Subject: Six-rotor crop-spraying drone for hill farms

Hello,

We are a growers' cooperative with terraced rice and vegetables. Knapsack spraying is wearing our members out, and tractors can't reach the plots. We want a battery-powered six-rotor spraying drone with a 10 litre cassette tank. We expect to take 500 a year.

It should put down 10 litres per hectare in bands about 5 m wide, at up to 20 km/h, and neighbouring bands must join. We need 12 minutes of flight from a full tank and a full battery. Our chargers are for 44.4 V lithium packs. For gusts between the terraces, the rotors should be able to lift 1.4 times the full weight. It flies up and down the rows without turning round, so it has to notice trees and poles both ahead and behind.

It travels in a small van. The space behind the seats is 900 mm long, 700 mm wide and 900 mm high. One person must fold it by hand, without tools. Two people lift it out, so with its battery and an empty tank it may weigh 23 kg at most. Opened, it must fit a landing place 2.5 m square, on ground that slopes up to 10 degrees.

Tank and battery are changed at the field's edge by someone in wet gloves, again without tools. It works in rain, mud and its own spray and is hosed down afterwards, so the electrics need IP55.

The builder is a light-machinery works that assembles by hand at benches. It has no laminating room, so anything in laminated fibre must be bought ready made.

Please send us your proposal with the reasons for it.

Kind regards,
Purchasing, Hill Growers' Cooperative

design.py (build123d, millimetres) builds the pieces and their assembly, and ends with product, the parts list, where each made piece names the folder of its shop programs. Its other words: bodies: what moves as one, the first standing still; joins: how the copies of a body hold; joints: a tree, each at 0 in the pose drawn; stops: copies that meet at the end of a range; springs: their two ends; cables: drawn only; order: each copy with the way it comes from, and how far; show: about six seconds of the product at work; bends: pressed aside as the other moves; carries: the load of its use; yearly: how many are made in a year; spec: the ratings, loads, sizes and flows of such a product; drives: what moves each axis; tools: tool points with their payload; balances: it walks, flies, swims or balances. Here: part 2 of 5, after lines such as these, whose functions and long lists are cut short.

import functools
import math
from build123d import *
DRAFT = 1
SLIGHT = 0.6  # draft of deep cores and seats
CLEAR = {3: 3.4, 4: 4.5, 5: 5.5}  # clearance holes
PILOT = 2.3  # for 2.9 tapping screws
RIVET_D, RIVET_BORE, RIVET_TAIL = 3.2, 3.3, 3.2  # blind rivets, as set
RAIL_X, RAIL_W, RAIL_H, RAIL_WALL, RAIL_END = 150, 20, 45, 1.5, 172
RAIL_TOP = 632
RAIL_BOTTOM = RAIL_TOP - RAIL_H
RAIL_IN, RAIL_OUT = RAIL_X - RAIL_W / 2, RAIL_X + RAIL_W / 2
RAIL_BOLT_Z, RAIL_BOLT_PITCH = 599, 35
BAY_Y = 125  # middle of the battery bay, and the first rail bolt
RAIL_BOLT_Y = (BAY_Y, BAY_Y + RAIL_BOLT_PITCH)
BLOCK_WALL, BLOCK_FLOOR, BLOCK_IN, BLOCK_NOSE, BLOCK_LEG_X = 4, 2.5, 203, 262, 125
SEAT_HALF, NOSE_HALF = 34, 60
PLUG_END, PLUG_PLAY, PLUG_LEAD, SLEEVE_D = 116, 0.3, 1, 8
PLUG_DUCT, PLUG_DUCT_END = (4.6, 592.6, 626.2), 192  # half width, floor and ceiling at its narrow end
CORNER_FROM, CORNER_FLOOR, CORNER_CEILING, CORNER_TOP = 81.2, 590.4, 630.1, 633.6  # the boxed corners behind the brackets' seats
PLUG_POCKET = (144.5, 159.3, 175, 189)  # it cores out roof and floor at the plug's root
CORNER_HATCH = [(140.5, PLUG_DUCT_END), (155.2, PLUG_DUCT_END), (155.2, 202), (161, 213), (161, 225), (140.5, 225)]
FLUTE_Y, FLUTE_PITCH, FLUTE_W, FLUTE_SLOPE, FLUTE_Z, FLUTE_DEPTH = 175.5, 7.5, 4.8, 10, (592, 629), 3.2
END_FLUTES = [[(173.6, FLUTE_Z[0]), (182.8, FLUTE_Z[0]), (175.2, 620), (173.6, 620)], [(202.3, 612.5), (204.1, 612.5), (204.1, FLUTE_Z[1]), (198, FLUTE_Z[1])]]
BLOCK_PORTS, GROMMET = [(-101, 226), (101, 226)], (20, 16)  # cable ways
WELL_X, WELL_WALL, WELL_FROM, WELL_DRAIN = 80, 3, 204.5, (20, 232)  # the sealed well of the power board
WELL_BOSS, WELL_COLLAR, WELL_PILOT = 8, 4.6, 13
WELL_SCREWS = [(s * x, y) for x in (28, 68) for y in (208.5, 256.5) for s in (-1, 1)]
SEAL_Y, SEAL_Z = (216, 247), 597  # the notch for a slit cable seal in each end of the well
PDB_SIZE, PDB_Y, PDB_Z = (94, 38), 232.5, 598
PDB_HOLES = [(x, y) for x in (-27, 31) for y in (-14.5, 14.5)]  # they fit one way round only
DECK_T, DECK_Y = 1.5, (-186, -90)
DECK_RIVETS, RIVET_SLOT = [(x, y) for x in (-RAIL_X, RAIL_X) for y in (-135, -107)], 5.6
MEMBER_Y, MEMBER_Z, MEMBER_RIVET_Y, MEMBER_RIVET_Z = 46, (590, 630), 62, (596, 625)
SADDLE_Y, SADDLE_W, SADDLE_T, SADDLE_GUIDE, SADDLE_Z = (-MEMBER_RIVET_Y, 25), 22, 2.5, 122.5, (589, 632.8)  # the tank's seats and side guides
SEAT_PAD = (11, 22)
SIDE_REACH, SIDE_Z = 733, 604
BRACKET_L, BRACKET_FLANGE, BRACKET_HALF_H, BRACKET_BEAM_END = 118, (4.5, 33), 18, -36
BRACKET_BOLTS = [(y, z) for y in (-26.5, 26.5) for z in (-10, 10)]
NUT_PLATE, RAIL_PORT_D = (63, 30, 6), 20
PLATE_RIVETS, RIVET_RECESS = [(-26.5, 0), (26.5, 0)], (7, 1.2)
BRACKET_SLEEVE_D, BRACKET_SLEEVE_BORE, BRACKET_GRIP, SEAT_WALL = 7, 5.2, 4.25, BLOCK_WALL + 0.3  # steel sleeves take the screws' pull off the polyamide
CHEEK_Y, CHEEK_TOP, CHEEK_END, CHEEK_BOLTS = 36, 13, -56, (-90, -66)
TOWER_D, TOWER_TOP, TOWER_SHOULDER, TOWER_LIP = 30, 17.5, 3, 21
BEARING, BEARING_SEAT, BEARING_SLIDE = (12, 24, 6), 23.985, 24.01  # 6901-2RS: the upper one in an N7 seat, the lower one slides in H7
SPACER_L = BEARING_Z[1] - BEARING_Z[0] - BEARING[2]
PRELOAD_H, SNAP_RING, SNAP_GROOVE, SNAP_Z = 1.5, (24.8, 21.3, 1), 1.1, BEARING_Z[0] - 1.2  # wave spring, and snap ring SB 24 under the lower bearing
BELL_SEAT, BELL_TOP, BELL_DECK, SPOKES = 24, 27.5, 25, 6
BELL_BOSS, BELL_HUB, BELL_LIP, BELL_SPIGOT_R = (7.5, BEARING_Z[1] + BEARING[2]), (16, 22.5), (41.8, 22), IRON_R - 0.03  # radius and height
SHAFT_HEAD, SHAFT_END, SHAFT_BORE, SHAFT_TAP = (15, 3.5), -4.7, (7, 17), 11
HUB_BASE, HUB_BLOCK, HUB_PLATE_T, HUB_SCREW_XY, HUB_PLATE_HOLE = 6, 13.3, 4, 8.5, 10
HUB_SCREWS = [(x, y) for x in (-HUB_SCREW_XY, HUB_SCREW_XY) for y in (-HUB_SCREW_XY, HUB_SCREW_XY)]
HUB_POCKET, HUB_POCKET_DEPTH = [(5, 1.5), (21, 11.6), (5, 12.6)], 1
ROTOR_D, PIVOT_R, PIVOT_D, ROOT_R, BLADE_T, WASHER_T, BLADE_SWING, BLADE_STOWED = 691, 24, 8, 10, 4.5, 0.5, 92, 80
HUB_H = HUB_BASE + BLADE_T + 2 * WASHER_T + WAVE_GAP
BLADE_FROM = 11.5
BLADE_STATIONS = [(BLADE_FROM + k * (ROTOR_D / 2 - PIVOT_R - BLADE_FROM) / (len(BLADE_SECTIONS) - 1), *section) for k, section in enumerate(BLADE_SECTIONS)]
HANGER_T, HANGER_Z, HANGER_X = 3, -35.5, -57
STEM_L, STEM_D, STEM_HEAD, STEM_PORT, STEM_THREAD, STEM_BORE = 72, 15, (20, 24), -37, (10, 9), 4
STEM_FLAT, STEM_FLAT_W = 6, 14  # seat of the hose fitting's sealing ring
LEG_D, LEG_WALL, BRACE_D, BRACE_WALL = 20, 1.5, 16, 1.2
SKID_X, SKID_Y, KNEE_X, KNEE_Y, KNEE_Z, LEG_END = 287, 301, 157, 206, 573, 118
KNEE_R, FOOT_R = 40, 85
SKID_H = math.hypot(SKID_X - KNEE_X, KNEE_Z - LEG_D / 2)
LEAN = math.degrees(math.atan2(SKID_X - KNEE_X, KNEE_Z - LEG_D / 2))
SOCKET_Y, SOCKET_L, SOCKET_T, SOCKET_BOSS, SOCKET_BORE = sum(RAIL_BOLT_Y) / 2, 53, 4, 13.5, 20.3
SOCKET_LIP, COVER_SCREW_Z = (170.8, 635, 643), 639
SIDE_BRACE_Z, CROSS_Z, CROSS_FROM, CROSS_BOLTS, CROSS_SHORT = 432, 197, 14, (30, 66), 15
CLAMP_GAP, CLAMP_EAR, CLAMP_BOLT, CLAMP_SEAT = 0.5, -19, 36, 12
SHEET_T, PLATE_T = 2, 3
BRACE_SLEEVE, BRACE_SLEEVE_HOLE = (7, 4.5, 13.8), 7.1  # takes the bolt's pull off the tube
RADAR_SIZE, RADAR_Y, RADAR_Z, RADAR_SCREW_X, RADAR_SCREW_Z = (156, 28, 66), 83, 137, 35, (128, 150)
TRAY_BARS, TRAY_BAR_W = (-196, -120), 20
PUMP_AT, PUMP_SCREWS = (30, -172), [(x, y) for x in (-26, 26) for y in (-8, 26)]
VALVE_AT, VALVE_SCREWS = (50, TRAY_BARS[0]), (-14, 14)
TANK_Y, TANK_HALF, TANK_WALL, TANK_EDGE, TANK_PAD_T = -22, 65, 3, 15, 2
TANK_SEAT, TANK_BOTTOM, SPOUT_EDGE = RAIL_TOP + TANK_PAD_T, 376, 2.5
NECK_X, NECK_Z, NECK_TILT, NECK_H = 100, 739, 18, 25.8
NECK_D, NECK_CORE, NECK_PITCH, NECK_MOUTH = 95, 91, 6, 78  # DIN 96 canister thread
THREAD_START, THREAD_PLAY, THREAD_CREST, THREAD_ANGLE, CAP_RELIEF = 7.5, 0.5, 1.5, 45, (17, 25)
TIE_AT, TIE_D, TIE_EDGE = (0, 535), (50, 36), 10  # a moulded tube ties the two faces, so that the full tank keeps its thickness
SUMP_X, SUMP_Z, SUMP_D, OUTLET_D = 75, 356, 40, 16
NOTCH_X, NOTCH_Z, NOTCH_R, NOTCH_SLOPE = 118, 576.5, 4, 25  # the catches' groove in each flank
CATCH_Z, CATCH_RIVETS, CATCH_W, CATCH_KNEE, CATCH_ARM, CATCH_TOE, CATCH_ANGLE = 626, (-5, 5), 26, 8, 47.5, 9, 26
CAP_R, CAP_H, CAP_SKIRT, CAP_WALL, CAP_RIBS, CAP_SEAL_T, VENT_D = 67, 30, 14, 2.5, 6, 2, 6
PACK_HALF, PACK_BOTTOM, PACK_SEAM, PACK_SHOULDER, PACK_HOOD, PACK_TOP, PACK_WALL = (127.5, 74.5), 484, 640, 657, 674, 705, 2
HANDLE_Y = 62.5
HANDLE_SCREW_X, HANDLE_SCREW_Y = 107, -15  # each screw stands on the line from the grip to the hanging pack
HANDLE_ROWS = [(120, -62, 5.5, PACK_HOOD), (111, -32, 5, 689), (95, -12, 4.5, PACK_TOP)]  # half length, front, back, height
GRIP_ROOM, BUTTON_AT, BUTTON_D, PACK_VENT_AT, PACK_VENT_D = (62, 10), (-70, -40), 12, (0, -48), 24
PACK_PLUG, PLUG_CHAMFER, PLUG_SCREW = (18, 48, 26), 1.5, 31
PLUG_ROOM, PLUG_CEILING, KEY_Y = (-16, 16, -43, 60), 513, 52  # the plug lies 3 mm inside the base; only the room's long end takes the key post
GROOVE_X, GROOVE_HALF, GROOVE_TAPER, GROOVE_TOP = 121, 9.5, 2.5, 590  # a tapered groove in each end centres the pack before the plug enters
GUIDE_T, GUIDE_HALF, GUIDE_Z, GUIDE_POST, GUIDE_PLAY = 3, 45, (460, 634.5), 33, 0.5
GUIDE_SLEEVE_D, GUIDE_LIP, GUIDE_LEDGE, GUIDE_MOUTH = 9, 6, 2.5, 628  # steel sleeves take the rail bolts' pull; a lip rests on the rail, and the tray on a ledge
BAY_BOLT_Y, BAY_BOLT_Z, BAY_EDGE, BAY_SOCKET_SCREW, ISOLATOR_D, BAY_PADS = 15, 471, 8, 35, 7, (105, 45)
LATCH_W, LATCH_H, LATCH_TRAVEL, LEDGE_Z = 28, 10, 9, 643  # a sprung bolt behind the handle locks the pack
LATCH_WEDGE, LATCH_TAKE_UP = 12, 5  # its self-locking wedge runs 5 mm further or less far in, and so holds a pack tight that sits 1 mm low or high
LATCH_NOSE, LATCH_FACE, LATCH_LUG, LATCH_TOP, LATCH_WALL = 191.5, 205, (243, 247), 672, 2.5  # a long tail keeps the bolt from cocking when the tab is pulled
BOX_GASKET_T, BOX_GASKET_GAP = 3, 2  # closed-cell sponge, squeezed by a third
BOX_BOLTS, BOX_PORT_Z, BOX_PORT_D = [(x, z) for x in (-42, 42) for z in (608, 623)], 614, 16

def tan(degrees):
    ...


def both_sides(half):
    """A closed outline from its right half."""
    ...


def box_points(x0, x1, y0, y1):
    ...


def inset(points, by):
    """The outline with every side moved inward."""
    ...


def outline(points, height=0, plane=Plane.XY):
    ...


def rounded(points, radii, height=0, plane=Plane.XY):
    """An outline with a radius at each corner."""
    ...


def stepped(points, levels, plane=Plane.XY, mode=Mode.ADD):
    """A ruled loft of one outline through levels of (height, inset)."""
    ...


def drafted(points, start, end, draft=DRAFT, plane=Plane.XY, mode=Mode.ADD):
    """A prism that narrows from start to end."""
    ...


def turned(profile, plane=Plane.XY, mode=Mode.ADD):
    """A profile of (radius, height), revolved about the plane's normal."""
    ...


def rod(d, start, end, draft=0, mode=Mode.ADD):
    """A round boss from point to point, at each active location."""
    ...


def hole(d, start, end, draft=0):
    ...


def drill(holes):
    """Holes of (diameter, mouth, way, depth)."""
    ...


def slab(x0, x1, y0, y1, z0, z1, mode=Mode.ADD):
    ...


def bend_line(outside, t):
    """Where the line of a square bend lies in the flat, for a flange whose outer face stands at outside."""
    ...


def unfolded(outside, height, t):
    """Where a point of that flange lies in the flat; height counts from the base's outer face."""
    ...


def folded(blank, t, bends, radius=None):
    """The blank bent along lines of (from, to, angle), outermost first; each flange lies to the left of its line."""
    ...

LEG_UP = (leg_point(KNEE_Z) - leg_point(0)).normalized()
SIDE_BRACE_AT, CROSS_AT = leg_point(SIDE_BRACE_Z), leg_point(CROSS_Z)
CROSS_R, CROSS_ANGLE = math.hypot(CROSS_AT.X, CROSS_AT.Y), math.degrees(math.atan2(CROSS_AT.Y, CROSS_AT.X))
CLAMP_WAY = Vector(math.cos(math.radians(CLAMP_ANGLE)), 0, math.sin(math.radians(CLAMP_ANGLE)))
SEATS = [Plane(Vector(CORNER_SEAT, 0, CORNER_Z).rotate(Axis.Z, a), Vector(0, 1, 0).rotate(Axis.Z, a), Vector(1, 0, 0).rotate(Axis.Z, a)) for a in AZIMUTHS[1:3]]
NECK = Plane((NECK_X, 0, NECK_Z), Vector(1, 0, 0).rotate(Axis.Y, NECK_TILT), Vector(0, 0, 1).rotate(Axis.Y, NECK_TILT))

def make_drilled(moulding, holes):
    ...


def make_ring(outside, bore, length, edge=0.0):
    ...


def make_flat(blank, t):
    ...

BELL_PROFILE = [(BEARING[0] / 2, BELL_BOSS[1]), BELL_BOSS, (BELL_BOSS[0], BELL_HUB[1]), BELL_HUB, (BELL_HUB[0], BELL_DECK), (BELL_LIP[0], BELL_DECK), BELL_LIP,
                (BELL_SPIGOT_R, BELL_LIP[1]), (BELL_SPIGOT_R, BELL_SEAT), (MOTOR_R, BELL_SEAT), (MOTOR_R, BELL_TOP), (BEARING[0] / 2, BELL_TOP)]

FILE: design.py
def bell_windows():
    """One pitch of the spokes: a large window and a small one in the spoke's fork."""
    return [rounded([(18.5, -7.5), (26.5, -12), (39.5, -5), (39.5, 5), (26.5, 12), (18.5, 7.5)], 2.5),
            rounded([(30.5, 0), (39, -14), (39, 14)], 2.2).rotate(Axis.Z, 180 / SPOKES)]


def make_bell():
    with BuildPart() as bell:
        turned(BELL_PROFILE)
        for k in range(SPOKES):
            for window in bell_windows():
                extrude(window.rotate(Axis.Z, k * 360 / SPOKES), BELL_TOP, (0, 0, 1), mode=Mode.SUBTRACT)
        with Locations(*HUB_SCREWS):
            Hole(1.5)
    return bell.part


SHAFT_TOP = BELL_TOP + SHAFT_HEAD[1]
SHAFT_R, SHAFT_PILOT_R = BEARING[0] / 2, SHAFT_HEAD[0] / 2 - 0.015
SHAFT_PROFILE = [(SHAFT_R - 0.5, SHAFT_END), (SHAFT_R, SHAFT_END + 0.5), (SHAFT_R, BELL_BOSS[1]), (SHAFT_R + 0.02, BELL_BOSS[1] + 0.1), (SHAFT_R + 0.02, BELL_TOP),
                 (SHAFT_PILOT_R, BELL_TOP), (SHAFT_PILOT_R, SHAFT_TOP - 0.5), (SHAFT_PILOT_R - 0.5, SHAFT_TOP)]


def make_motor_shaft():
    with BuildPart() as shaft:
        turned([(0, SHAFT_END), *SHAFT_PROFILE, (0, SHAFT_TOP)])
        hole(4.2, (0, 0, SHAFT_END), (0, 0, SHAFT_TOP))
        hole(5, (0, 0, SHAFT_END), (0, 0, SHAFT_END + SHAFT_TAP))
        hole(SHAFT_BORE[0], (0, 0, SHAFT_TOP), (0, 0, SHAFT_TOP - SHAFT_BORE[1]))
    return shaft.part


OUTER_SPACER, INNER_SPACER = (BEARING[1] - 0.2, TOWER_LIP, SPACER_L - PRELOAD_H), (15, BEARING[0] + 0.1, SPACER_L)
BLADE_BUSH = (PIVOT_D - 0.05, 5.2, HUB_H - HUB_BASE)
RAIL_SLEEVE = (SLEEVE_D + 0.08, 5.5, RAIL_W - 2 * RAIL_WALL - 0.4)  # pressed into the plug


def make_outer_spacer():
    return make_ring(*OUTER_SPACER)


def make_inner_spacer():
    return make_ring(*INNER_SPACER)


def make_blade_bush():
    return make_ring(*BLADE_BUSH)


def make_rail_sleeve():
    return make_ring(*RAIL_SLEEVE)


def hub_outline():
    return rounded([(-HUB_BLOCK - 2, -14), (HUB_BLOCK + 2, -14), (35, -7), (35, 7), (HUB_BLOCK + 2, 14), (-HUB_BLOCK - 2, 14), (-35, 7), (-35, -7)], [8, 8, 7, 7, 8, 8, 7, 7])


def make_hub():
    with BuildPart() as hub:
        extrude(hub_outline(), HUB_H, (0, 0, 1))
        for side in (-1, 1):
            extrude(outline(box_points(side * HUB_BLOCK, side * 40, -20, 20), HUB_BASE), HUB_H, (0, 0, 1), mode=Mode.SUBTRACT)
        Hole(SHAFT_HEAD[0] / 2)
        with Locations(*HUB_SCREWS):
            Hole(CLEAR[3] / 2)
        with GridLocations(2 * PIVOT_R, 0, 2, 1):
            Hole(2.5)
    return hub.part


def hub_pockets():
    return [rounded([(sx * x, sy * y) for x, y in HUB_POCKET], 1.6) for sx in (-1, 1) for sy in (-1, 1)]


def make_hub_plate():
    with BuildPart() as plate:
        extrude(hub_outline(), HUB_PLATE_T, (0, 0, 1))
        for pocket in hub_pockets():
            extrude(Pos(0, 0, HUB_PLATE_T) * pocket, HUB_POCKET_DEPTH, (0, 0, -1), mode=Mode.SUBTRACT)
        Hole(HUB_PLATE_HOLE / 2)
        with Locations(*HUB_SCREWS):
            Hole(CLEAR[3] / 2)
        with GridLocations(2 * PIVOT_R, 0, 2, 1):
            Hole(CLEAR[5] / 2)
    return plate.part


def aerofoil(x, lead, trail, thickness, land, pitch):
    """A flat-bottomed section that leads toward +y."""
    upper = 0.5 + 0.35 * min(pitch / 6, 1) * (land < 2)
    sides = []
    for sign, share in ((1, upper), (-1, 1 - upper)):
        points = []
        for along, full in ((0, 0), (0.04, 0.45), (0.14, 0.82), (0.32, 1), (0.55, 0.85), (0.8, 0.45), (1, 0)):
            y = lead + (trail - lead) * along
            points.append(Vector(x, y, y * tan(pitch) + sign * (land / 2 + share * full * (thickness - land))))
        sides.append(points)
    top, bottom = sides
    return Face(Wire([Edge.make_spline(top), Edge.make_line(top[-1], bottom[-1]), Edge.make_spline(bottom[::-1]), Edge.make_line(bottom[0], top[0])]))


def make_blade_ccw():
    with BuildPart() as blade:
        loft([aerofoil(*station) for station in BLADE_STATIONS])
        with BuildSketch() as root:
            Circle(ROOT_R)
            Rectangle(BLADE_FROM + 2, 2 * ROOT_R, align=(Align.MIN, Align.CENTER))
        extrude(amount=BLADE_T / 2, both=True)
        Hole(PIVOT_D / 2 + 0.075)
    return blade.part


def make_blade_cw():
    with BuildPart() as blade:
        add(make_blade_ccw())
        mirror(about=Plane.XZ, mode=Mode.REPLACE)
    return blade.part


HANGER_OUT, HANGER_SPAN = CHEEK_Y + HANGER_T, (CHEEK_BOLTS[0] - 7, CHEEK_BOLTS[1] + 7)
HANGER_BENDS = [((HANGER_SPAN[0] - 1, bend_line(HANGER_OUT, HANGER_T)), (HANGER_SPAN[1] + 1, bend_line(HANGER_OUT, HANGER_T)), 90),
                ((HANGER_SPAN[1] + 1, -bend_line(HANGER_OUT, HANGER_T)), (HANGER_SPAN[0] - 1, -bend_line(HANGER_OUT, HANGER_T)), 90)]


def hanger_blank():
    eye, (back, front), heel = unfolded(HANGER_OUT, -HANGER_Z, HANGER_T), HANGER_SPAN, HANGER_X - 18
    half = [(HANGER_X + 11, 9), (front, 22), (front, eye + 6), (back, eye + 6), (back, eye - 7), (heel, HANGER_OUT + 6)]
    with BuildSketch() as blank:
        add(rounded([*half, *[(x, -y) for x, y in reversed(half)]], 4))
        with Locations((HANGER_X, 0)):
            Circle(CLEAR[5] / 2, mode=Mode.SUBTRACT)
        with Locations(*[(x, y) for x in CHEEK_BOLTS for y in (-eye, eye)]):
            Circle(CLEAR[4] / 2, mode=Mode.SUBTRACT)
        for side in (-1, 1):
            add(rounded([(front - 4, side * (eye - 6)), (back + 10, side * (eye - 6)), (heel + 4, side * (HANGER_OUT + 9)), (front - 4, side * (HANGER_OUT + 9))], 2), mode=Mode.SUBTRACT)
    return blank.sketch


def make_bent(blank, t, bends, radius=None):
    with BuildPart() as sheet:
        add(folded(blank, t, bends, radius))
    return sheet.part


def make_arm_hanger():
    return make_bent(hanger_blank(), HANGER_T, HANGER_BENDS)


STEM_END = -STEM_L - STEM_THREAD[1]
STEM_PROFILE = [(STEM_THREAD[0] / 2 - 0.7, STEM_END), (STEM_THREAD[0] / 2, STEM_END + 0.7), (STEM_THREAD[0] / 2, -STEM_L), (STEM_D / 2, -STEM_L),
                (STEM_D / 2, -STEM_HEAD[1] - 3), (STEM_HEAD[0] / 2, -STEM_HEAD[1]), (STEM_HEAD[0] / 2, 0)]


def make_nozzle_stem():
    with BuildPart() as stem:
        turned([(0, STEM_END), *STEM_PROFILE, (0, 0)])
        turned(box_points(STEM_THREAD[0] / 2 - 0.7, STEM_D, -STEM_L - 2, -STEM_L), mode=Mode.SUBTRACT)  # thread relief
        hole(STEM_BORE, (0, 0, STEM_END), (0, 0, STEM_PORT + 3))
        slab(-STEM_D, -STEM_FLAT, -STEM_D, STEM_D, STEM_PORT - STEM_FLAT_W / 2, STEM_PORT + STEM_FLAT_W / 2, Mode.SUBTRACT)
        hole(5, (STEM_BORE / 2, 0, STEM_PORT), (-STEM_D, 0, STEM_PORT))
        hole(4.2, (STEM_BORE / 2 + 1.3, 0, STEM_PORT), (0, 0, STEM_PORT))
        hole(5, (0, 0, 0), (0, 0, -10))
        hole(4.2, (0, 0, 0), (0, 0, -12))
    return stem.part


# Frame

def make_side_rail():
    """Along y. Both rails are alike: the holes of the battery bay are drilled at both ends."""
    with BuildPart() as rail:
        with BuildSketch(Plane.XZ):
            Rectangle(RAIL_W, RAIL_H)
            Rectangle(RAIL_W - 2 * RAIL_WALL, RAIL_H - 2 * RAIL_WALL, mode=Mode.SUBTRACT)
        extrude(amount=RAIL_END, both=True)
        drill(RAIL_HOLES)
    return rail.part


RAIL_Z = RAIL_TOP - RAIL_H / 2
RAIL_HOLES = [  # diameter, mouth, way, depth
    *[(CLEAR[5], (RAIL_W / 2, s * y, RAIL_BOLT_Z - RAIL_Z), (-1, 0, 0), RAIL_W) for s in (-1, 1) for y in RAIL_BOLT_Y],
    *[(RIVET_BORE, (-RAIL_W / 2, y, CATCH_Z - RAIL_Z), (1, 0, 0), 3) for y in CATCH_RIVETS],
    *[(CLEAR[5], (RAIL_W / 2, y, SIDE_Z + z - RAIL_Z), (-1, 0, 0), 3) for y, z in BRACKET_BOLTS],
    *[(RIVET_BORE, (RAIL_W / 2, y, SIDE_Z + z - RAIL_Z), (-1, 0, 0), 3) for y, z in PLATE_RIVETS],
    (RAIL_PORT_D, (RAIL_W / 2, 0, SIDE_Z - RAIL_Z), (-1, 0, 0), 3),
    *[(RIVET_BORE, (-RAIL_W / 2, s * y, z - RAIL_Z), (1, 0, 0), 3) for s in (-1, 1) for y in SADDLE_Y for z in MEMBER_RIVET_Z],
    *[(RIVET_BORE, (0, s * y, RAIL_H / 2), (0, 0, -1), 3) for s in (-1, 1) for _, y in DECK_RIVETS[:2]]]

SEAT_ENDS = [SEATS[0].from_local_coords((v, 0, 0)) for v in (-SEAT_HALF - 1, SEAT_HALF + 1)]
BLOCK_SIDE = SEAT_ENDS[0].X
CORNER_PLAN = [(BLOCK_LEG_X, BLOCK_IN), (RAIL_IN, RAIL_END), (BLOCK_SIDE, RAIL_END), *[(p.X, p.Y) for p in SEAT_ENDS]]
BLOCK_PLAN = both_sides([*CORNER_PLAN, (76, BLOCK_NOSE)])
WELL_PLAN = both_sides([(WELL_X + 2.5, BLOCK_IN), (WELL_X + 2.5, BLOCK_NOSE - 4), (76, BLOCK_NOSE)])
PORT_WALL = CORNER_FLOOR - RAIL_BOTTOM + (BLOCK_PORTS[0][1] - RAIL_END) * tan(SLIGHT)
PLUG_HALF = RAIL_W / 2 - RAIL_WALL - PLUG_PLAY
PLUG_Z = (RAIL_BOTTOM + RAIL_WALL + PLUG_PLAY, RAIL_TOP - RAIL_WALL - PLUG_PLAY)
NOSE_INSIDE = BLOCK_NOSE - BLOCK_WALL - 0.25
BLOCK_DRILLED = [(CLEAR[4], x, z) for x, z in BOX_BOLTS] + [(BOX_PORT_D, 0, BOX_PORT_Z)]


def well_room(wall):
    with BuildPart() as room:
        drafted(inset(WELL_PLAN, wall), RAIL_TOP, RAIL_BOTTOM + BLOCK_FLOOR * wall / BLOCK_WALL, SLIGHT)
    return room.part


def corner_room(side):
    """Roof and floor box each corner in, and lead the arm's 43 N m into both walls of the plug. The room is open toward the middle of the craft."""
    with BuildPart() as room:
        drafted(box_points(side * CORNER_FROM, side * (RAIL_X - PLUG_HALF), CORNER_FLOOR, CORNER_CEILING), -RAIL_END, -BLOCK_NOSE, SLIGHT, Plane.XZ)
        split(bisect_by=SEATS[side < 0].offset(-SEAT_WALL), keep=Keep.BOTTOM)
    return room.part


def plug_duct(side):
    half, low, high = PLUG_DUCT
    with BuildPart() as duct:
        drafted(box_points(side * RAIL_X - half, side * RAIL_X + half, low, high), -PLUG_DUCT_END - 1, -PLUG_END, -SLIGHT, Plane.XZ)
    return duct.part


def rivet_slot(side):
    """Room in the plug's roof for the tail of the deck's rivet."""
    plan = box_points(side * RAIL_X - RIVET_SLOT / 2, side * RAIL_X + RIVET_SLOT / 2, PLUG_END - 1, RIVET_SLOT / 2 + 1 - DECK_RIVETS[0][1])
    with BuildPart() as slot:
        loft([rounded(inset(plan, by), [0, 0, 2.5, 2.5], z) for z, by in ((PLUG_Z[1], 0), (PLUG_DUCT[2], 0.1))], ruled=True)
    return slot.part


def corner_hatches(side):
    """One lets the cables be led into the duct, the other takes the flange of the well's seal."""
    with BuildPart() as hatches:
        plan = [(side * x, y) for x, y in CORNER_HATCH]
        loft([rounded(inset(plan, (CORNER_TOP - z) * tan(SLIGHT)), [4.5, 0, 0, 0, 0, 0], z) for z in (CORNER_TOP, CORNER_FLOOR + 0.6)], ruled=True)
        seat = SEATS[side < 0]  # its drafted part meets the nut plate at the lower screws, which take the pull
        split(bisect_by=Plane(seat.from_local_coords((0, BRACKET_BOLTS[0][1] - 2, -SEAT_WALL)), z_dir=seat.z_dir - seat.y_dir * tan(SLIGHT)), keep=Keep.BOTTOM)
        fillet(hatches.edges().filter_by(lambda edge: edge.length > RAIL_H - 5).sort_by(lambda edge: side * edge.center().X)[-1], 1)
        drafted(box_points(side * (WELL_X + WELL_WALL / 2), side * (WELL_X + 5), SEAL_Y[0] - 2.5, SEAL_Y[1] + 2.5), CORNER_TOP, SEAL_Z - 3, SLIGHT)
    return hatches.part


WELL_SEAT = RAIL_TOP + BOX_GASKET_GAP
WELL_TOP = WELL_SEAT + DECK_T


def boss_cores():
    """Each boss of the lid is hollowed from below."""
    with BuildPart() as cores:
        with Locations(*WELL_SCREWS):
            rod(WELL_COLLAR, (0, 0, RAIL_BOTTOM), (0, 0, WELL_SEAT - WELL_PILOT - 2.3), SLIGHT)
    return cores.part


def cheek_flutes():
    """Sloping flutes between the nose and each bracket."""
    with BuildPart() as flutes:
        for side in (-1, 1):
            for x in (78, 87):
                extrude(outline([(side * (x + dx), z) for dx, z in ((0, 598), (5, 598), (13, 626), (8, 626))], -BLOCK_NOSE, Plane.XZ), 20, (0, -1, 0))
        drafted(inset(BLOCK_PLAN, 1.2), RAIL_TOP, RAIL_BOTTOM, SLIGHT, mode=Mode.SUBTRACT)
    return flutes.part


def end_block_moulding():
    floor, lean, taper = RAIL_BOTTOM + BLOCK_FLOOR, (PLUG_Z[1] - PLUG_Z[0]) * tan(SLIGHT), (RAIL_END - PLUG_END) * tan(SLIGHT)
    plug = [(PLUG_HALF - PLUG_LEAD, PLUG_END), (PLUG_HALF, PLUG_END + 2 * PLUG_LEAD), (PLUG_HALF, RAIL_END + 2),
            (-PLUG_HALF, RAIL_END + 2), (taper - PLUG_HALF, PLUG_END + 2 * PLUG_LEAD), (PLUG_LEAD - PLUG_HALF, PLUG_END)]
    flutes = [[(y + FLUTE_SLOPE, FLUTE_Z[0]), (y + FLUTE_SLOPE + FLUTE_W, FLUTE_Z[0]), (y + FLUTE_W, FLUTE_Z[1]), (y, FLUTE_Z[1])] for y in (FLUTE_Y + k * FLUTE_PITCH for k in range(3))]
    roof_plan = [(WELL_X + 4, BLOCK_IN), *CORNER_PLAN, (WELL_X + 4, BLOCK_NOSE - 5.5)]
    with BuildPart() as block:
        drafted(BLOCK_PLAN, RAIL_TOP, RAIL_BOTTOM, SLIGHT)
        for seat in SEATS:  # square seats for the hinge brackets
            extrude(outline(box_points(-SEAT_HALF, SEAT_HALF, -BRACKET_HALF_H, BRACKET_HALF_H), 0, seat), 2, -seat.z_dir)
        extrude(outline(box_points(-NOSE_HALF, NOSE_HALF, PDB_Z, RAIL_TOP), -BLOCK_NOSE, Plane.XZ), 2, (0, -1, 0))
        add(well_room(BLOCK_WALL), mode=Mode.SUBTRACT)
        add(cheek_flutes(), mode=Mode.SUBTRACT)
        for side in (-1, 1):
            drafted([(side * x, y) for x, y in roof_plan], RAIL_TOP, CORNER_TOP, 15)
            stepped([(side * (RAIL_X + dx), y) for dx, y in plug], [(PLUG_Z[1], 0), (PLUG_Z[0] + 0.6, lean), (PLUG_Z[0], lean + 0.6)])  # a closed plug for the rail
            for room in (corner_room, plug_duct, rivet_slot, corner_hatches):
                add(room(side), mode=Mode.SUBTRACT)
            drafted(box_points(side * (WELL_X - WELL_WALL), side * (WELL_X + WELL_WALL), *SEAL_Y), RAIL_TOP, SEAL_Z, SLIGHT, mode=Mode.SUBTRACT)  # the seal's notch
            for face, bottom in ((CORNER_TOP, PLUG_Z[1]), (RAIL_BOTTOM, PLUG_Z[0])):
                drafted([(side * x, y) for x, y in box_points(*PLUG_POCKET)], face, bottom, 20, mode=Mode.SUBTRACT)
            for flute in (*flutes, *END_FLUTES):  # sloping flutes
                drafted(flute, side * (BLOCK_SIDE + 1), side * (BLOCK_SIDE - FLUTE_DEPTH), 3, Plane.YZ, Mode.SUBTRACT)
        for x in (-45, 0, 45):  # water passes their ends to the drain
            drafted(box_points(x - 1, x + 1, BLOCK_IN + 8, BLOCK_NOSE - 8), floor - 1, floor + 4.5)
        with Locations(*[(x, PDB_Y + y) for x, y in PDB_HOLES]):
            rod(6.5, (0, 0, floor - 1), (0, 0, PDB_Z), DRAFT)
            hole(PILOT, (0, 0, PDB_Z), (0, 0, floor - 0.3))
        with Locations(*WELL_SCREWS):  # a collar on each boss limits the sponge gasket's squeeze to a third
            rod(WELL_BOSS, (0, 0, RAIL_TOP), (0, 0, floor - 1), -SLIGHT)
            rod(WELL_COLLAR, (0, 0, RAIL_TOP), (0, 0, WELL_SEAT))
            hole(PILOT + 0.1, (0, 0, WELL_SEAT), (0, 0, WELL_SEAT - WELL_PILOT), SLIGHT)
        add(boss_cores(), mode=Mode.SUBTRACT)
        for d, places in ((GROMMET[0], BLOCK_PORTS), (VENT_D, [WELL_DRAIN])):
            drill([(d, (x, y, RAIL_BOTTOM), (0, 0, 1), BLOCK_WALL + 1) for x, y in places])
    return block.part


def block_holes():
    through = BLOCK_WALL + 1
    seat_holes = [(RAIL_PORT_D, 0, 0), *[(BRACKET_SLEEVE_D, *bolt) for bolt in BRACKET_BOLTS], *[(RIVET_BORE, *rivet) for rivet in PLATE_RIVETS]]
    return [*[(SLEEVE_D, (side * RAIL_OUT, y, RAIL_BOLT_Z), (-side, 0, 0), RAIL_W) for side in (-1, 1) for y in RAIL_BOLT_Y],
            *[(d, seat.from_local_coords((x, y, 0)), -seat.z_dir, through) for seat in SEATS for d, x, y in seat_holes],
            *[(d, (x, BLOCK_NOSE, z), (0, -1, 0), through) for d, x, z in BLOCK_DRILLED]]


def make_end_block():
    return make_drilled(end_block_moulding(), block_holes())


def block_gasket_blank():
    rim = both_sides([(WELL_X + WELL_WALL / 2, WELL_FROM), (WELL_X + WELL_WALL / 2, BLOCK_NOSE - 4), (76, BLOCK_NOSE - 0.5)])
    with BuildSketch() as blank:
        add(outline(rim))
        add(outline(inset(rim, 3.5)), mode=Mode.SUBTRACT)
        with Locations(*WELL_SCREWS):
            Circle(WELL_BOSS / 2 + 0.5)
            Circle(WELL_COLLAR / 2 + 0.2, mode=Mode.SUBTRACT)
    return blank.sketch


def make_block_gasket():
    return make_flat(block_gasket_blank(), BOX_GASKET_T)


def block_lid_blank():
    with BuildSketch() as blank:
        add(rounded(both_sides([(WELL_X + 3, WELL_FROM), (WELL_X + 3, BLOCK_NOSE - 4.5), (76, BLOCK_NOSE - 0.5)]), 3))
        with Locations(*WELL_SCREWS):
            Circle(CLEAR[3] / 2, mode=Mode.SUBTRACT)
    return blank.sketch


def make_block_lid():
    return make_flat(block_lid_blank(), DECK_T)


def make_tank_saddle():
    """y from its middle. The shelf carries the tank's shoulder, and the two cheeks guide its flank."""
    (low, top), half, back = SADDLE_Z, SADDLE_W / 2, RAIL_IN - SADDLE_T
    with BuildPart() as saddle:
        drafted(box_points(-half, half, low, top), RAIL_IN, SADDLE_GUIDE, SLIGHT, Plane.YZ)
        drafted(inset(box_points(-half, half, low - 10, top), SADDLE_T - 0.1), SADDLE_GUIDE, back, SLIGHT, Plane.YZ, Mode.SUBTRACT)
        extrude(outline([(RAIL_IN, low), (RAIL_IN, top), (RAIL_IN - SEAT_PAD[0] - 0.5, top), (SADDLE_GUIDE, top - 12), (SADDLE_GUIDE, low + 15), (back, low + 1), (back, low)], 0, Plane.XZ), SADDLE_W, both=True, mode=Mode.INTERSECT)
        drill([(CLEAR[3], (RAIL_IN, 0, z), (-1, 0, 0), SADDLE_T) for z in MEMBER_RIVET_Z])
    return saddle.part


DECK_BENDS = [((-RAIL_IN + 1, bend_line(DECK_Y[1], DECK_T)), (RAIL_IN - 1, bend_line(DECK_Y[1], DECK_T)), -90)]

def deck_blank():
    """The flange guides the tank."""
    lip, ear = unfolded(DECK_Y[1], 26, DECK_T), DECK_Y[1] - 7
    with BuildSketch() as blank:
        add(rounded(both_sides([(70, DECK_Y[0]), (110, -149), (RAIL_OUT - 3, -149), (RAIL_OUT - 3, ear), (RAIL_IN - 3, ear), (RAIL_IN - 3, lip)]), [6, 6, 3, 3, 1, 3, 3, 1, 3, 3, 6, 6]))
        with Locations(*DECK_RIVETS):
            Circle(CLEAR[3] / 2, mode=Mode.SUBTRACT)
        with Locations((-112, -124), (112, -124)):
            RectangleRounded(44, 28, 5, mode=Mode.SUBTRACT)
    return blank.sketch


def make_front_deck():
    return make_bent(deck_blank(), DECK_T, DECK_BENDS)


def channel_bends(outside, t, low, high, angle):
    line = bend_line(outside, t)
    return [((line, high + 1), (line, low - 1), angle), ((-line, low - 1), (-line, high + 1), angle)]


MEMBER_BENDS = channel_bends(RAIL_IN, DECK_T, *MEMBER_Z, -90)


def member_blank():
    eye = unfolded(RAIL_IN, MEMBER_RIVET_Y - MEMBER_Y, DECK_T)
    with BuildSketch() as blank:
        add(rounded(box_points(-eye - 6, eye + 6, *MEMBER_Z), 3))
        with Locations(*[(x, z) for x in (-eye, eye) for z in MEMBER_RIVET_Z]):
            Circle(CLEAR[3] / 2, mode=Mode.SUBTRACT)
        with Locations((0, sum(MEMBER_Z) / 2)):
            with GridLocations(62, 0, 4, 1):
                SlotOverall(52, 20, mode=Mode.SUBTRACT)
    return blank.sketch


def make_cross_member():
    return make_bent(member_blank(), DECK_T, MEMBER_BENDS)


# Landing gear

SKID_PATH = [(-LEG_END, SKID_H), (-KNEE_Y, SKID_H), (-SKID_Y, 0), (SKID_Y, 0), (KNEE_Y, SKID_H), (LEG_END, SKID_H)]
SKID_RADII = [KNEE_R, FOOT_R, FOOT_R, KNEE_R]


def make_skid():
    with BuildPart() as skid:
        with BuildLine() as path:
            Polyline(*SKID_PATH)
            for corner, radius in zip(SKID_PATH[1:], SKID_RADII):
                fillet(path.vertices().sort_by_distance((*corner, 0))[0], radius)
        with BuildSketch(Plane((*SKID_PATH[0], 0), z_dir=(-1, 0, 0))):
            Circle(LEG_D / 2)
            Circle(LEG_D / 2 - LEG_WALL, mode=Mode.SUBTRACT)
        sweep(path=path.wire())
        with Locations((-SOCKET_Y, SKID_H), (SOCKET_Y, SKID_H)):
            Hole(CLEAR[4] / 2)
    return skid.part


SIDE_BRACE_END = SIDE_BRACE_AT.Y - 4


def make_side_brace():
    """Along y, notched to the legs."""
    with BuildPart() as brace:
        rod(BRACE_D, (0, -SIDE_BRACE_END, 0), (0, SIDE_BRACE_END, 0))
        hole(BRACE_D - 2 * BRACE_WALL, (0, -SIDE_BRACE_END, 0), (0, SIDE_BRACE_END, 0))
        for side in (-1, 1):
            centre, up = Vector(0, side * SIDE_BRACE_AT.Y, 0), Vector(LEG_UP.X, side * LEG_UP.Y, LEG_UP.Z)
            hole(LEG_D + 0.1, centre - up * 20, centre + up * 20)
        with Locations(*[(0, side * y) for side in (-1, 1) for y in TRAY_BARS]):
            Hole(CLEAR[4] / 2)
            hole(BRACE_SLEEVE_HOLE, (0, 0, 0), (0, 0, -BRACE_D))
    return brace.part


def socket_section():
    lip, low, high = SOCKET_LIP
    with BuildSketch() as section:
        with Locations((KNEE_X, KNEE_Z)):
            RegularPolygon(SOCKET_BOSS, 8, major_radius=False, rotation=22.5 + LEAN)
        add(outline([(RAIL_IN + 2, RAIL_BOTTOM - 3), (RAIL_OUT + SOCKET_T, RAIL_BOTTOM - 6), (RAIL_OUT + SOCKET_T, low), (lip, low), (lip, high), (RAIL_OUT, high), (RAIL_OUT, RAIL_BOTTOM), (RAIL_IN + 2, RAIL_BOTTOM)]))
        add(outline(box_points(RAIL_IN, RAIL_OUT, RAIL_BOTTOM, RAIL_TOP)), mode=Mode.SUBTRACT)
    return section.sketch


SKID_NORMAL = Vector(1, 0, 0).rotate(Axis.Y, -LEAN)
SOCKET_BOLT_AT = Vector(KNEE_X, 0, KNEE_Z) + SKID_NORMAL * SOCKET_BOSS


def make_leg_socket():
    with BuildPart() as socket:
        extrude(Plane.XZ * socket_section(), SOCKET_L / 2, both=True)
        hole(SOCKET_BORE, (KNEE_X, -SOCKET_L, KNEE_Z), (KNEE_X, SOCKET_L, KNEE_Z))
        hole(CLEAR[4], SOCKET_BOLT_AT, SOCKET_BOLT_AT - SKID_NORMAL * 2 * SOCKET_BOSS)
        with GridLocations(0, RAIL_BOLT_PITCH, 1, 2):
            hole(CLEAR[5], (RAIL_OUT, 0, RAIL_BOLT_Z), (RAIL_OUT + SOCKET_T, 0, RAIL_BOLT_Z))
            hole(3, (RAIL_OUT, 0, COVER_SCREW_Z), (SOCKET_LIP[0], 0, COVER_SCREW_Z))
    return socket.part


def make_cross_brace():
    """Along x, measured from the middle of the craft."""
    with BuildPart() as brace:
        rod(BRACE_D, (CROSS_FROM, 0, 0), (CROSS_R - CROSS_SHORT, 0, 0))
        hole(BRACE_D - 2 * BRACE_WALL, (CROSS_FROM, 0, 0), (CROSS_R - CROSS_SHORT, 0, 0))
        with Locations(*[(r, 0) for r in CROSS_BOLTS]):
            Hole(CLEAR[4] / 2)
            hole(BRACE_SLEEVE_HOLE, (0, 0, 0), (0, 0, BRACE_D))
        hole(5, (CROSS_R - CLAMP_BOLT, -BRACE_D, 0), (CROSS_R - CLAMP_BOLT, BRACE_D, 0))
    return brace.part


def make_brace_sleeve():
    return make_ring(*BRACE_SLEEVE)


def make_left_clamp():
    """z runs up the leg; the brace leaves toward +x."""
    socket = Plane((0, 0, 0), (0, 1, 0), CLAMP_WAY)
    bolt = CLAMP_WAY * CLAMP_BOLT
    with BuildPart() as clamp:
        turned([(0, -17), (LEG_D / 2, -15), (LEG_D / 2 + 3.2, -13.5), (LEG_D / 2 + 3.2, 13.5), (LEG_D / 2, 15), (0, 17)])
        turned([(0, 0), (BRACE_D / 2 + 3, 0), (BRACE_D / 2 + 3, 47), (BRACE_D / 2, 48.5), (0, 49)], socket)
        drafted([(-11, -9), (-11, 9), (-22, 8), (-26, 4), (-26, -4), (-22, -8)], 0, -CLAMP_GAP - 4.5, 2, Plane.XZ)
        rod(11, bolt, bolt + Vector(0, CLAMP_SEAT, 0), 3)
        split(bisect_by=Plane.XZ.offset(-CLAMP_GAP), keep=Keep.BOTTOM)
        hole(LEG_D, (0, 0, -20), (0, 0, 20))
        hole(BRACE_D, (0, 0, 0), CLAMP_WAY * 50)
        with Locations((CLAMP_EAR, 0, 0), bolt):
            hole(CLEAR[4], (0, 0, 0), (0, 15, 0))
    return clamp.part


def make_right_clamp():
    with BuildPart() as clamp:
        add(make_left_clamp())
        mirror(about=Plane.XZ, mode=Mode.REPLACE)
    return clamp.part


CROSS_ANGLES = (CROSS_ANGLE, 180 - CROSS_ANGLE, 180 + CROSS_ANGLE, -CROSS_ANGLE)
CROSS_HOLES = [(r * math.cos(math.radians(a)), r * math.sin(math.radians(a))) for a in CROSS_ANGLES for r in CROSS_BOLTS]
RADAR_PLATE_TOP = CROSS_Z - BRACE_D / 2
RADAR_BENDS = [((s * (x - 11), s * bend_line(RADAR_Y, PLATE_T)), (s * (x + 11), s * bend_line(RADAR_Y, PLATE_T)), -90) for s in (1, -1) for x in (-RADAR_SCREW_X, RADAR_SCREW_X)]


def radar_carrier_blank():
    flat = lambda z: unfolded(RADAR_Y, RADAR_PLATE_TOP - z, PLATE_T)
    tip, inner, outer = flat(RADAR_SCREW_Z[0] - 8), RADAR_SCREW_X - 9, RADAR_SCREW_X + 9
    quarter = [(inner, 44), (inner, tip), (outer, tip), (outer, 64), (54, 56), (54, 42), (34, 14)]
    with BuildSketch() as blank:
        add(rounded(both_sides([*quarter, *[(x, -y) for x, y in reversed(quarter)]]), 3))
        with Locations(*CROSS_HOLES, *[(x, s * flat(z)) for x in (-RADAR_SCREW_X, RADAR_SCREW_X) for s in (-1, 1) for z in RADAR_SCREW_Z]):
            Circle(CLEAR[4] / 2, mode=Mode.SUBTRACT)
        with Locations(*[(x, s * y) for x in (-RADAR_SCREW_X, RADAR_SCREW_X) for s in (-1, 1) for y in (66, flat(168))]):
            Circle(4.5, mode=Mode.SUBTRACT)
        SlotOverall(56, 22, rotation=90, mode=Mode.SUBTRACT)
    return blank.sketch


def make_radar_carrier():
    return make_bent(radar_carrier_blank(), PLATE_T, RADAR_BENDS)


TRAY_FLANGE, TRAY_FLANGE_HALF = 14, 176  # a flange stiffens each bar
TRAY_EDGES = [(side, y + side * (TRAY_BAR_W / 2 + 2 * SHEET_T)) for side, y in zip((-1, 1), TRAY_BARS)]  # outer faces of the flanges
TRAY_BENDS = [(*[(s * side * (TRAY_FLANGE_HALF + 1), side * bend_line(side * y, SHEET_T)) for s in (-1, 1)], -90) for side, y in TRAY_EDGES]
TRAY_BOLTS = [(x, y) for x in (-SIDE_BRACE_AT.X, SIDE_BRACE_AT.X) for y in TRAY_BARS]
PUMP_HOLES = [(PUMP_AT[0] + x, PUMP_AT[1] + y) for x, y in PUMP_SCREWS]
VALVE_HOLES = [(VALVE_AT[0] + x, VALVE_AT[1]) for x in VALVE_SCREWS]


def tray_blank():
    with BuildSketch() as blank:
        with Locations(*[(0, y) for y in TRAY_BARS]):
            RectangleRounded(2 * SIDE_BRACE_AT.X + 14, TRAY_BAR_W, 3)
        for (side, edge), y in zip(TRAY_EDGES, TRAY_BARS):
            add(rounded(box_points(-TRAY_FLANGE_HALF, TRAY_FLANGE_HALF, y, side * unfolded(side * edge, TRAY_FLANGE, SHEET_T)), 3))
        add(outline(box_points(PUMP_AT[0] - 40, PUMP_AT[0] + 40, *TRAY_BARS)))
        with Locations(*[(x, y) for x in (-164, -140, -116, -92, -68, -44, 92, 116, 140, 164) for y in TRAY_BARS]):
            RectangleRounded(19, 11, 2, mode=Mode.SUBTRACT)
        with Locations(*TRAY_BOLTS, *PUMP_HOLES, *VALVE_HOLES):
            Circle(CLEAR[4] / 2, mode=Mode.SUBTRACT)
        with Locations((PUMP_AT[0], PUMP_AT[1] + 10)):
            Circle(16, mode=Mode.SUBTRACT)
    return blank.sketch


def make_pump_tray():
    return make_bent(tray_blank(), SHEET_T, TRAY_BENDS)


# Tank

def neck_slope(x):
    return x, NECK_Z - (x - NECK_X) * tan(NECK_TILT)


TANK_PROFILE = [(-122, 412), (32, TANK_BOTTOM), (122, TANK_BOTTOM), (122, TANK_SEAT), (160, TANK_SEAT), neck_slope(160), neck_slope(41), (18, 711), (-160, 711), (-160, TANK_SEAT), (-122, TANK_SEAT)]
TANK_GRIP = [(-143, 688), (-89, 750), (30, 750), (75, 722)]
TANK_CORNERS = [20, 30, 19, -6, 18, 18, 18, -12, 18, 18, -6]  # negative: hollow


def pillow(points, corners, half, edge, wall):
    """A drafted slab with round edges, its faces moved in by wall."""
    radii = [abs(r - wall) if r else 0 for r in corners]
    lean = (half - wall) * tan(DRAFT)
    with BuildPart() as slab_half:
        loft([rounded(inset(points, wall), radii, 0, Plane.XZ),
              rounded(inset(points, wall + lean), [abs(r - wall - lean) if r else 0 for r in corners], half - wall, Plane.XZ)], ruled=True)
        fillet(slab_half.faces().sort_by(Axis.Y)[0].edges(), edge - wall)
        mirror(about=Plane.XZ)
    return slab_half.part


def thread_bead(foot, crest, width, height, turns):
    """A right-hand bead between two radii, so wide at its crest; height is its middle where it starts."""
    root = width / 2 + (crest - foot) * tan(THREAD_ANGLE / 2)
    section = outline([(foot, height - root), (crest, height - width / 2), (crest, height + width / 2), (foot, height + root)], 0, Plane.XZ)
    return Solid.sweep(section, Edge.make_helix(NECK_PITCH, NECK_PITCH * turns, foot, (0, 0, height)), is_frenet=True)


def tank_tie(wall):
    mouth, waist, face = TIE_D[0] / 2 + wall, TIE_D[1] / 2 + wall, TANK_HALF - wall
    half = [(mouth, face), (mouth + 14, face), (mouth + 14, face + 5), (0, face + 5)]
    section = rounded([(waist, 0), *half, *[(r, -y) for r, y in reversed(half)]], [0, TIE_EDGE - wall, 0, 0, 0, 0, 0, 0, TIE_EDGE - wall])
    with BuildPart() as tie:
        revolve(Pos(TIE_AT[0], 0, TIE_AT[1]) * section, Axis((TIE_AT[0], 0, TIE_AT[1]), (0, 1, 0)))
    return tie.part


def tank_form(wall):
    """The tank's outside, or with wall its inside."""
    with BuildPart() as handle:
        with BuildLine(Plane.XZ) as spine:
            FilletPolyline(*TANK_GRIP, radius=24)
        with BuildSketch(Plane(spine.wire() @ 0, (0, 1, 0), spine.wire() % 0)):
            RectangleRounded(42 - 2 * wall, 26 - 2 * wall, 10 - wall)
        sweep(path=spine.wire())
    with BuildPart() as form:
        add(pillow(TANK_PROFILE, TANK_CORNERS, TANK_HALF, TANK_EDGE, wall))
        add(handle.part)
        fillet(form.edges(Select.NEW), 4 + wall)
        for side in (-1, 1):
            notch = inset([(side * NOTCH_X, NOTCH_Z), *[(side * (NOTCH_X + 10), NOTCH_Z + s * 10 / tan(NOTCH_SLOPE)) for s in (-1, 1)]], -wall)
            loft([rounded([(x - side * abs(y) * tan(DRAFT), z) for x, z in notch], [NOTCH_R + wall, 0, 0], y, Plane.XZ) for y in (-TANK_HALF - 1, 0, TANK_HALF + 1)], ruled=True, mode=Mode.SUBTRACT)
        for d, height, plane in ((NECK_CORE, NECK_H, NECK), (SUMP_D, TANK_BOTTOM - SUMP_Z, Plane((SUMP_X, 0, TANK_BOTTOM), z_dir=(0, 0, -1)))):
            spout = inset(both_sides([(d / 2 + 9, -14), (d / 2 + 9, -6), (d / 2, 3), (d / 2, height - SPOUT_EDGE), (d / 2 - SPOUT_EDGE, height)]), wall)[:5]
            turned([(0, spout[0][1]), *spout, (0, height - wall)], plane)
        add(tank_tie(wall), mode=Mode.SUBTRACT)
        if not wall:
            add(NECK * thread_bead(NECK_CORE / 2 - 0.3, NECK_D / 2, THREAD_CREST, THREAD_START - NECK_PITCH / 4, 2).rotate(Axis.Z, -90))
    return form.part


def make_tank():
    with BuildPart() as tank:
        add(tank_form(0))
        add(tank_form(TANK_WALL), mode=Mode.SUBTRACT)
        with Locations(NECK):
            hole(NECK_MOUTH, (0, 0, NECK_H - 5), (0, 0, NECK_H + 1))
        hole(OUTLET_D, (SUMP_X, 0, SUMP_Z - 1), (SUMP_X, 0, SUMP_Z + 5))
    return tank.part


CAP_UNDER, CAP_LIP, CAP_WELL = CAP_H - CAP_WALL, 6, 21
CAP_BORE, CAP_ROOT, CAP_GROOVE, CAP_SEAT = NECK_CORE / 2 + THREAD_PLAY, NECK_D / 2 + THREAD_PLAY, THREAD_CREST + 0.8, NECK_CORE / 2


def cap_moulding():
    """The cap with a plain sleeve."""
    with BuildPart() as cap:
        turned([(0, CAP_H - 5), (CAP_WELL - 3, CAP_H - 5), (CAP_WELL, CAP_H), (CAP_R - 3, CAP_H), (CAP_R - 0.6, CAP_H - 2), (CAP_R, CAP_SKIRT), (CAP_R - CAP_WALL, CAP_SKIRT), (CAP_R - CAP_WALL - 0.6, CAP_UNDER - 1),
                (CAP_R - CAP_WALL - 1.6, CAP_UNDER), (CAP_ROOT + 2, CAP_UNDER), (CAP_ROOT + 1.7, CAP_LIP), (CAP_SEAT + 0.25, CAP_LIP), (CAP_SEAT, CAP_UNDER), (CAP_WELL + 1.5, CAP_UNDER), (CAP_WELL - 1.5, CAP_UNDER - 5), (0, CAP_UNDER - 5)])
        for k in range(CAP_RIBS):
            drafted(box_points(CAP_R - 2, CAP_R + 2.5, -2, 2), CAP_SKIRT, CAP_H - 1, 2, Plane.XY.rotated((0, 0, 25 + k * 360 / CAP_RIBS)))
    return cap.part


def make_tank_cap():
    with BuildPart() as cap:
        add(cap_moulding())
        hole(VENT_D, (0, 0, CAP_UNDER - 6), (0, 0, CAP_H))
        hole(2 * CAP_BORE, (0, 0, 0), (0, 0, CAP_RELIEF[0]))
        add(make_turned(box_points(CAP_SEAT - 1, CAP_ROOT, *CAP_RELIEF)), mode=Mode.SUBTRACT)  # thread and relief
        for turn in (-1, 0, 1):
            add(thread_bead(CAP_BORE - 0.3, CAP_ROOT - 0.05, CAP_GROOVE, THREAD_START + turn * NECK_PITCH, 1), mode=Mode.SUBTRACT)
    return cap.part


def cap_seal_blank():
    with BuildSketch() as blank:
        Circle(CAP_SEAT + 0.3)
        Circle(NECK_MOUTH / 2 - 1, mode=Mode.SUBTRACT)
    return blank.sketch


def make_cap_seal():
    return make_flat(cap_seal_blank(), CAP_SEAL_T)


# Battery

PACK_PLAN = both_sides([(PACK_HALF[0] - 7, -PACK_HALF[1]), (PACK_HALF[0], 7 - PACK_HALF[1]), (PACK_HALF[0], PACK_HALF[1] - 7), (PACK_HALF[0] - 7, PACK_HALF[1])])
PACK_FLOOR = PACK_BOTTOM + PACK_WALL


def groove_half(z):
    return GROOVE_HALF - (z - PACK_BOTTOM) * tan(GROOVE_TAPER)


def pack_case_form(wall):
    with BuildPart() as form:
        drafted(inset(PACK_PLAN, wall), PACK_SEAM, PACK_BOTTOM + wall, SLIGHT)
        drafted(inset(box_points(*PLUG_ROOM), -wall), PACK_BOTTOM, PLUG_CEILING + wall, mode=Mode.SUBTRACT)
        for side in (-1, 1):
            loft([outline(inset(box_points(side * (GROOVE_X + (z - PACK_BOTTOM) * tan(SLIGHT)), side * RAIL_IN, -groove_half(z), groove_half(z)), -wall), z) for z in (PACK_BOTTOM, GROOVE_TOP + wall)], mode=Mode.SUBTRACT)
    return form.part


def plug_plan(play=0.0):
    return inset(box_points(-PACK_PLUG[0] / 2, PACK_PLUG[0] / 2, -PACK_PLUG[1] / 2, PACK_PLUG[1] / 2), -play)


def make_battery_case():
    with BuildPart() as case:
        add(pack_case_form(0))
        add(pack_case_form(PACK_WALL), mode=Mode.SUBTRACT)
        extrude(outline(plug_plan(0.2), PLUG_CEILING), PACK_WALL, (0, 0, 1), mode=Mode.SUBTRACT)
        drill([(CLEAR[3], (0, y, PLUG_CEILING), (0, 0, 1), PACK_WALL) for y in (-PLUG_SCREW, PLUG_SCREW)])
    return case.part


def pack_hood(wall):
    with BuildPart() as hood:
        stepped(inset(both_sides([(125.5, -5), (125.5, PACK_HALF[1] - 7.5), (120, PACK_HALF[1] - 2)]), wall), [(PACK_SHOULDER - 5, 0), (PACK_HOOD - 2 - wall / 2, 0.6), (PACK_HOOD - wall, 2.2 - wall / 2)])
        drafted(inset(box_points(-GRIP_ROOM[0], GRIP_ROOM[0], GRIP_ROOM[1], 90), -wall), PACK_HOOD, PACK_SHOULDER - 6, 3, mode=Mode.SUBTRACT)  # room for the fingers
    return hood.part


def ledge_height(y):
    return LEDGE_Z + (BAY_Y + PACK_HALF[1] - y) * tan(LATCH_WEDGE)


def latch_pocket(wall):
    """Its sloping floor is the ledge that the latch holds down."""
    with BuildPart() as pocket:
        drafted(inset(box_points(-LATCH_W / 2 - 1.5, LATCH_W / 2 + 1.5, LATCH_NOSE - LATCH_TAKE_UP - BAY_Y - 1.5, 90), -wall), PACK_SHOULDER + 1, PACK_SEAM - 5)
        split(bisect_by=Plane((0, 0, ledge_height(BAY_Y) - wall), z_dir=(0, tan(LATCH_WEDGE), 1)))
    return pocket.part


def pack_lid_form(wall):
    with BuildPart() as form:
        drafted(inset(PACK_PLAN, wall), PACK_SEAM, PACK_SHOULDER - wall, SLIGHT)
        add(pack_hood(wall))
        add(latch_pocket(wall), mode=Mode.SUBTRACT)
    return form.part


def pack_lid_room():
    with BuildPart() as room:
        drafted(inset(PACK_PLAN, PACK_WALL + 1.2), PACK_SEAM - 4, PACK_SHOULDER - PACK_WALL, SLIGHT)
        add(latch_pocket(PACK_WALL), mode=Mode.SUBTRACT)
    return room.part


def make_battery_lid():
    with BuildPart() as lid:
        add(pack_lid_form(0))
        drafted(inset(PACK_PLAN, PACK_WALL + 0.1), PACK_SEAM, PACK_SEAM - 4, SLIGHT)  # the lip that enters the case
        add(pack_lid_room(), mode=Mode.SUBTRACT)
        add(pack_hood(PACK_WALL), mode=Mode.SUBTRACT)
        with Locations(*[(x, HANDLE_Y + HANDLE_SCREW_Y) for x in (-HANDLE_SCREW_X, HANDLE_SCREW_X)]):
            hole(CLEAR[4], (0, 0, PACK_SHOULDER), (0, 0, PACK_HOOD))
        hole(BUTTON_D + 0.2, (*BUTTON_AT, PACK_SEAM), (*BUTTON_AT, PACK_SHOULDER))
        hole(PACK_VENT_D, (*PACK_VENT_AT, PACK_SEAM), (*PACK_VENT_AT, PACK_SHOULDER))
    return lid.part


HANDLE_ARCH = [(-100, PACK_HOOD - 1), (100, PACK_HOOD - 1), (86, PACK_TOP - 14), (-86, PACK_TOP - 14)]


def handle_form(wall):
    with BuildPart() as form:
        loft([outline(inset(box_points(-x, x, front, back), 0.8 * wall), z - 0.7 * wall) for x, front, back, z in HANDLE_ROWS], ruled=True)
    return form.part


def make_battery_handle():
    with BuildPart() as handle:
        add(handle_form(0))
        add(handle_form(2.8), mode=Mode.SUBTRACT)
        extrude(outline(HANDLE_ARCH, 0, Plane.XZ), 70, both=True, mode=Mode.SUBTRACT)
        with Locations((-HANDLE_SCREW_X, HANDLE_SCREW_Y), (HANDLE_SCREW_X, HANDLE_SCREW_Y)):
            rod(7.6, (0, 0, PACK_HOOD), (0, 0, PACK_TOP), -DRAFT)
            hole(3.4, (0, 0, PACK_HOOD), (0, 0, PACK_HOOD + 15), SLIGHT)
        add(handle_form(0), mode=Mode.INTERSECT)
    return handle.part


GUIDE_IN = RAIL_IN - GUIDE_T


def guide_posts(wall):
    with BuildPart() as posts:
        for y in (-GUIDE_POST, GUIDE_POST):
            drafted(inset(box_points(y - 9, y + 9, GUIDE_Z[0] + 2.5, 549), wall), GUIDE_IN, RAIL_IN + 10 - wall, 2, Plane.YZ)
    return posts.part


def guide_tongue(wall):
    """It enters the pack's groove 100 mm before the pack is home, and closes to 0.3 mm a side."""
    low, shoulder = PACK_BOTTOM + 2 + wall, GROOVE_TOP - 10
    return both_sides([(groove_half(low) - 0.1 - wall, low), (groove_half(shoulder) - 0.1 - wall, shoulder), (1.5 - wall / 4, GROOVE_TOP - 2 - 1.5 * wall)])


def make_battery_guide():
    """y from the middle of the bay."""
    crest = [(PACK_HALF[0] - (PACK_SEAM - z) * tan(SLIGHT) + GUIDE_PLAY, z) for z in (PACK_BOTTOM, GUIDE_MOUTH - 20)]
    with BuildPart() as guide:
        for y in (-GUIDE_HALF + 1.3, GUIDE_HALF - 1.3):  # ribs that follow the pack's draft, with a lead-in
            drafted(box_points(y - 1.1, y + 1.1, PACK_BOTTOM + 4, GUIDE_MOUTH - 2), GUIDE_IN, GROOVE_X, DRAFT, Plane.YZ)
        extrude(outline([(0, PACK_BOTTOM), *crest, (GUIDE_IN - 1, GUIDE_MOUTH), (0, GUIDE_MOUTH)], 0, Plane.XZ), GUIDE_HALF, both=True, mode=Mode.SUBTRACT)
        extrude(rounded(box_points(-GUIDE_HALF, GUIDE_HALF, *GUIDE_Z), 1, GUIDE_IN, Plane.YZ), GUIDE_T, (1, 0, 0))
        add(guide_posts(0))
        drafted(box_points(-GUIDE_HALF + 1, GUIDE_HALF - 1, 550.5, 553.5), RAIL_IN, RAIL_IN + 20, DRAFT, Plane.YZ)
        drafted(box_points(-GUIDE_HALF + 1, GUIDE_HALF - 1, RAIL_TOP, GUIDE_Z[1]), RAIL_IN, RAIL_IN + GUIDE_LIP, SLIGHT, Plane.YZ)
        drafted(box_points(-GUIDE_HALF + 1, GUIDE_HALF - 1, GUIDE_Z[0], BAY_BOLT_Z - BAY_EDGE), GUIDE_IN, GUIDE_IN - GUIDE_LEDGE, SLIGHT, Plane.YZ)
        add(guide_posts(2.4), mode=Mode.SUBTRACT)
        drafted(guide_tongue(0), GUIDE_IN, GROOVE_X + 2, DRAFT, Plane.YZ)
        drafted(guide_tongue(2.2), GROOVE_X + 2, GUIDE_IN, DRAFT, Plane.YZ, Mode.SUBTRACT)
        with Locations(*[(0, y, RAIL_BOLT_Z) for y in (-RAIL_BOLT_PITCH, 0, RAIL_BOLT_PITCH)]):  # left and right guides are alike
            hole(GUIDE_SLEEVE_D, (GUIDE_IN, 0, 0), (RAIL_IN, 0, 0))
        with Locations((0, -BAY_BOLT_Y, BAY_BOLT_Z), (0, BAY_BOLT_Y, BAY_BOLT_Z)):
            hole(CLEAR[4], (GUIDE_IN, 0, 0), (RAIL_IN, 0, 0))
    return guide.part


BAY_TOP = PACK_BOTTOM - TANK_PAD_T
BAY_LIP_Y, BAY_LIP_HALF, BAY_LIP_H, BAY_LIP_ANGLE = 74.2, 120, 24, 87  # two lips stiffen the tray
BAY_BENDS = [*channel_bends(GUIDE_IN, SHEET_T, -GUIDE_HALF, GUIDE_HALF, -90), *[((-s * (BAY_LIP_HALF + 1), s * BAY_LIP_Y), (s * (BAY_LIP_HALF + 1), s * BAY_LIP_Y), BAY_LIP_ANGLE) for s in (-1, 1)]]


def bay_blank():
    eye = unfolded(GUIDE_IN, BAY_TOP - BAY_BOLT_Z, SHEET_T)
    with BuildSketch() as blank:
        RectangleRounded(2 * (eye + BAY_EDGE), 2 * GUIDE_HALF - 6, 4)
        RectangleRounded(2 * BAY_LIP_HALF, 2 * (BAY_LIP_Y + BAY_LIP_H), 6)
        add(rounded(plug_plan(2), 2), mode=Mode.SUBTRACT)
        with GridLocations(2 * eye, 2 * BAY_BOLT_Y, 2, 2):
            Circle(CLEAR[4] / 2, mode=Mode.SUBTRACT)
        with GridLocations(0, 2 * BAY_SOCKET_SCREW, 1, 2):
            Circle(ISOLATOR_D / 2, mode=Mode.SUBTRACT)
        with Locations((0, KEY_Y)):
            Circle(CLEAR[4] / 2, mode=Mode.SUBTRACT)
        with GridLocations(118, 0, 2, 1):
            RectangleRounded(70, 116, 8, mode=Mode.SUBTRACT)
    return blank.sketch


def make_battery_tray():
    return make_bent(bay_blank(), SHEET_T, BAY_BENDS)


LATCH_FLOOR = WELL_TOP + 0.2
LATCH_ROOF = LATCH_FLOOR + LATCH_H + 0.04  # the wedge lifts the bolt against it
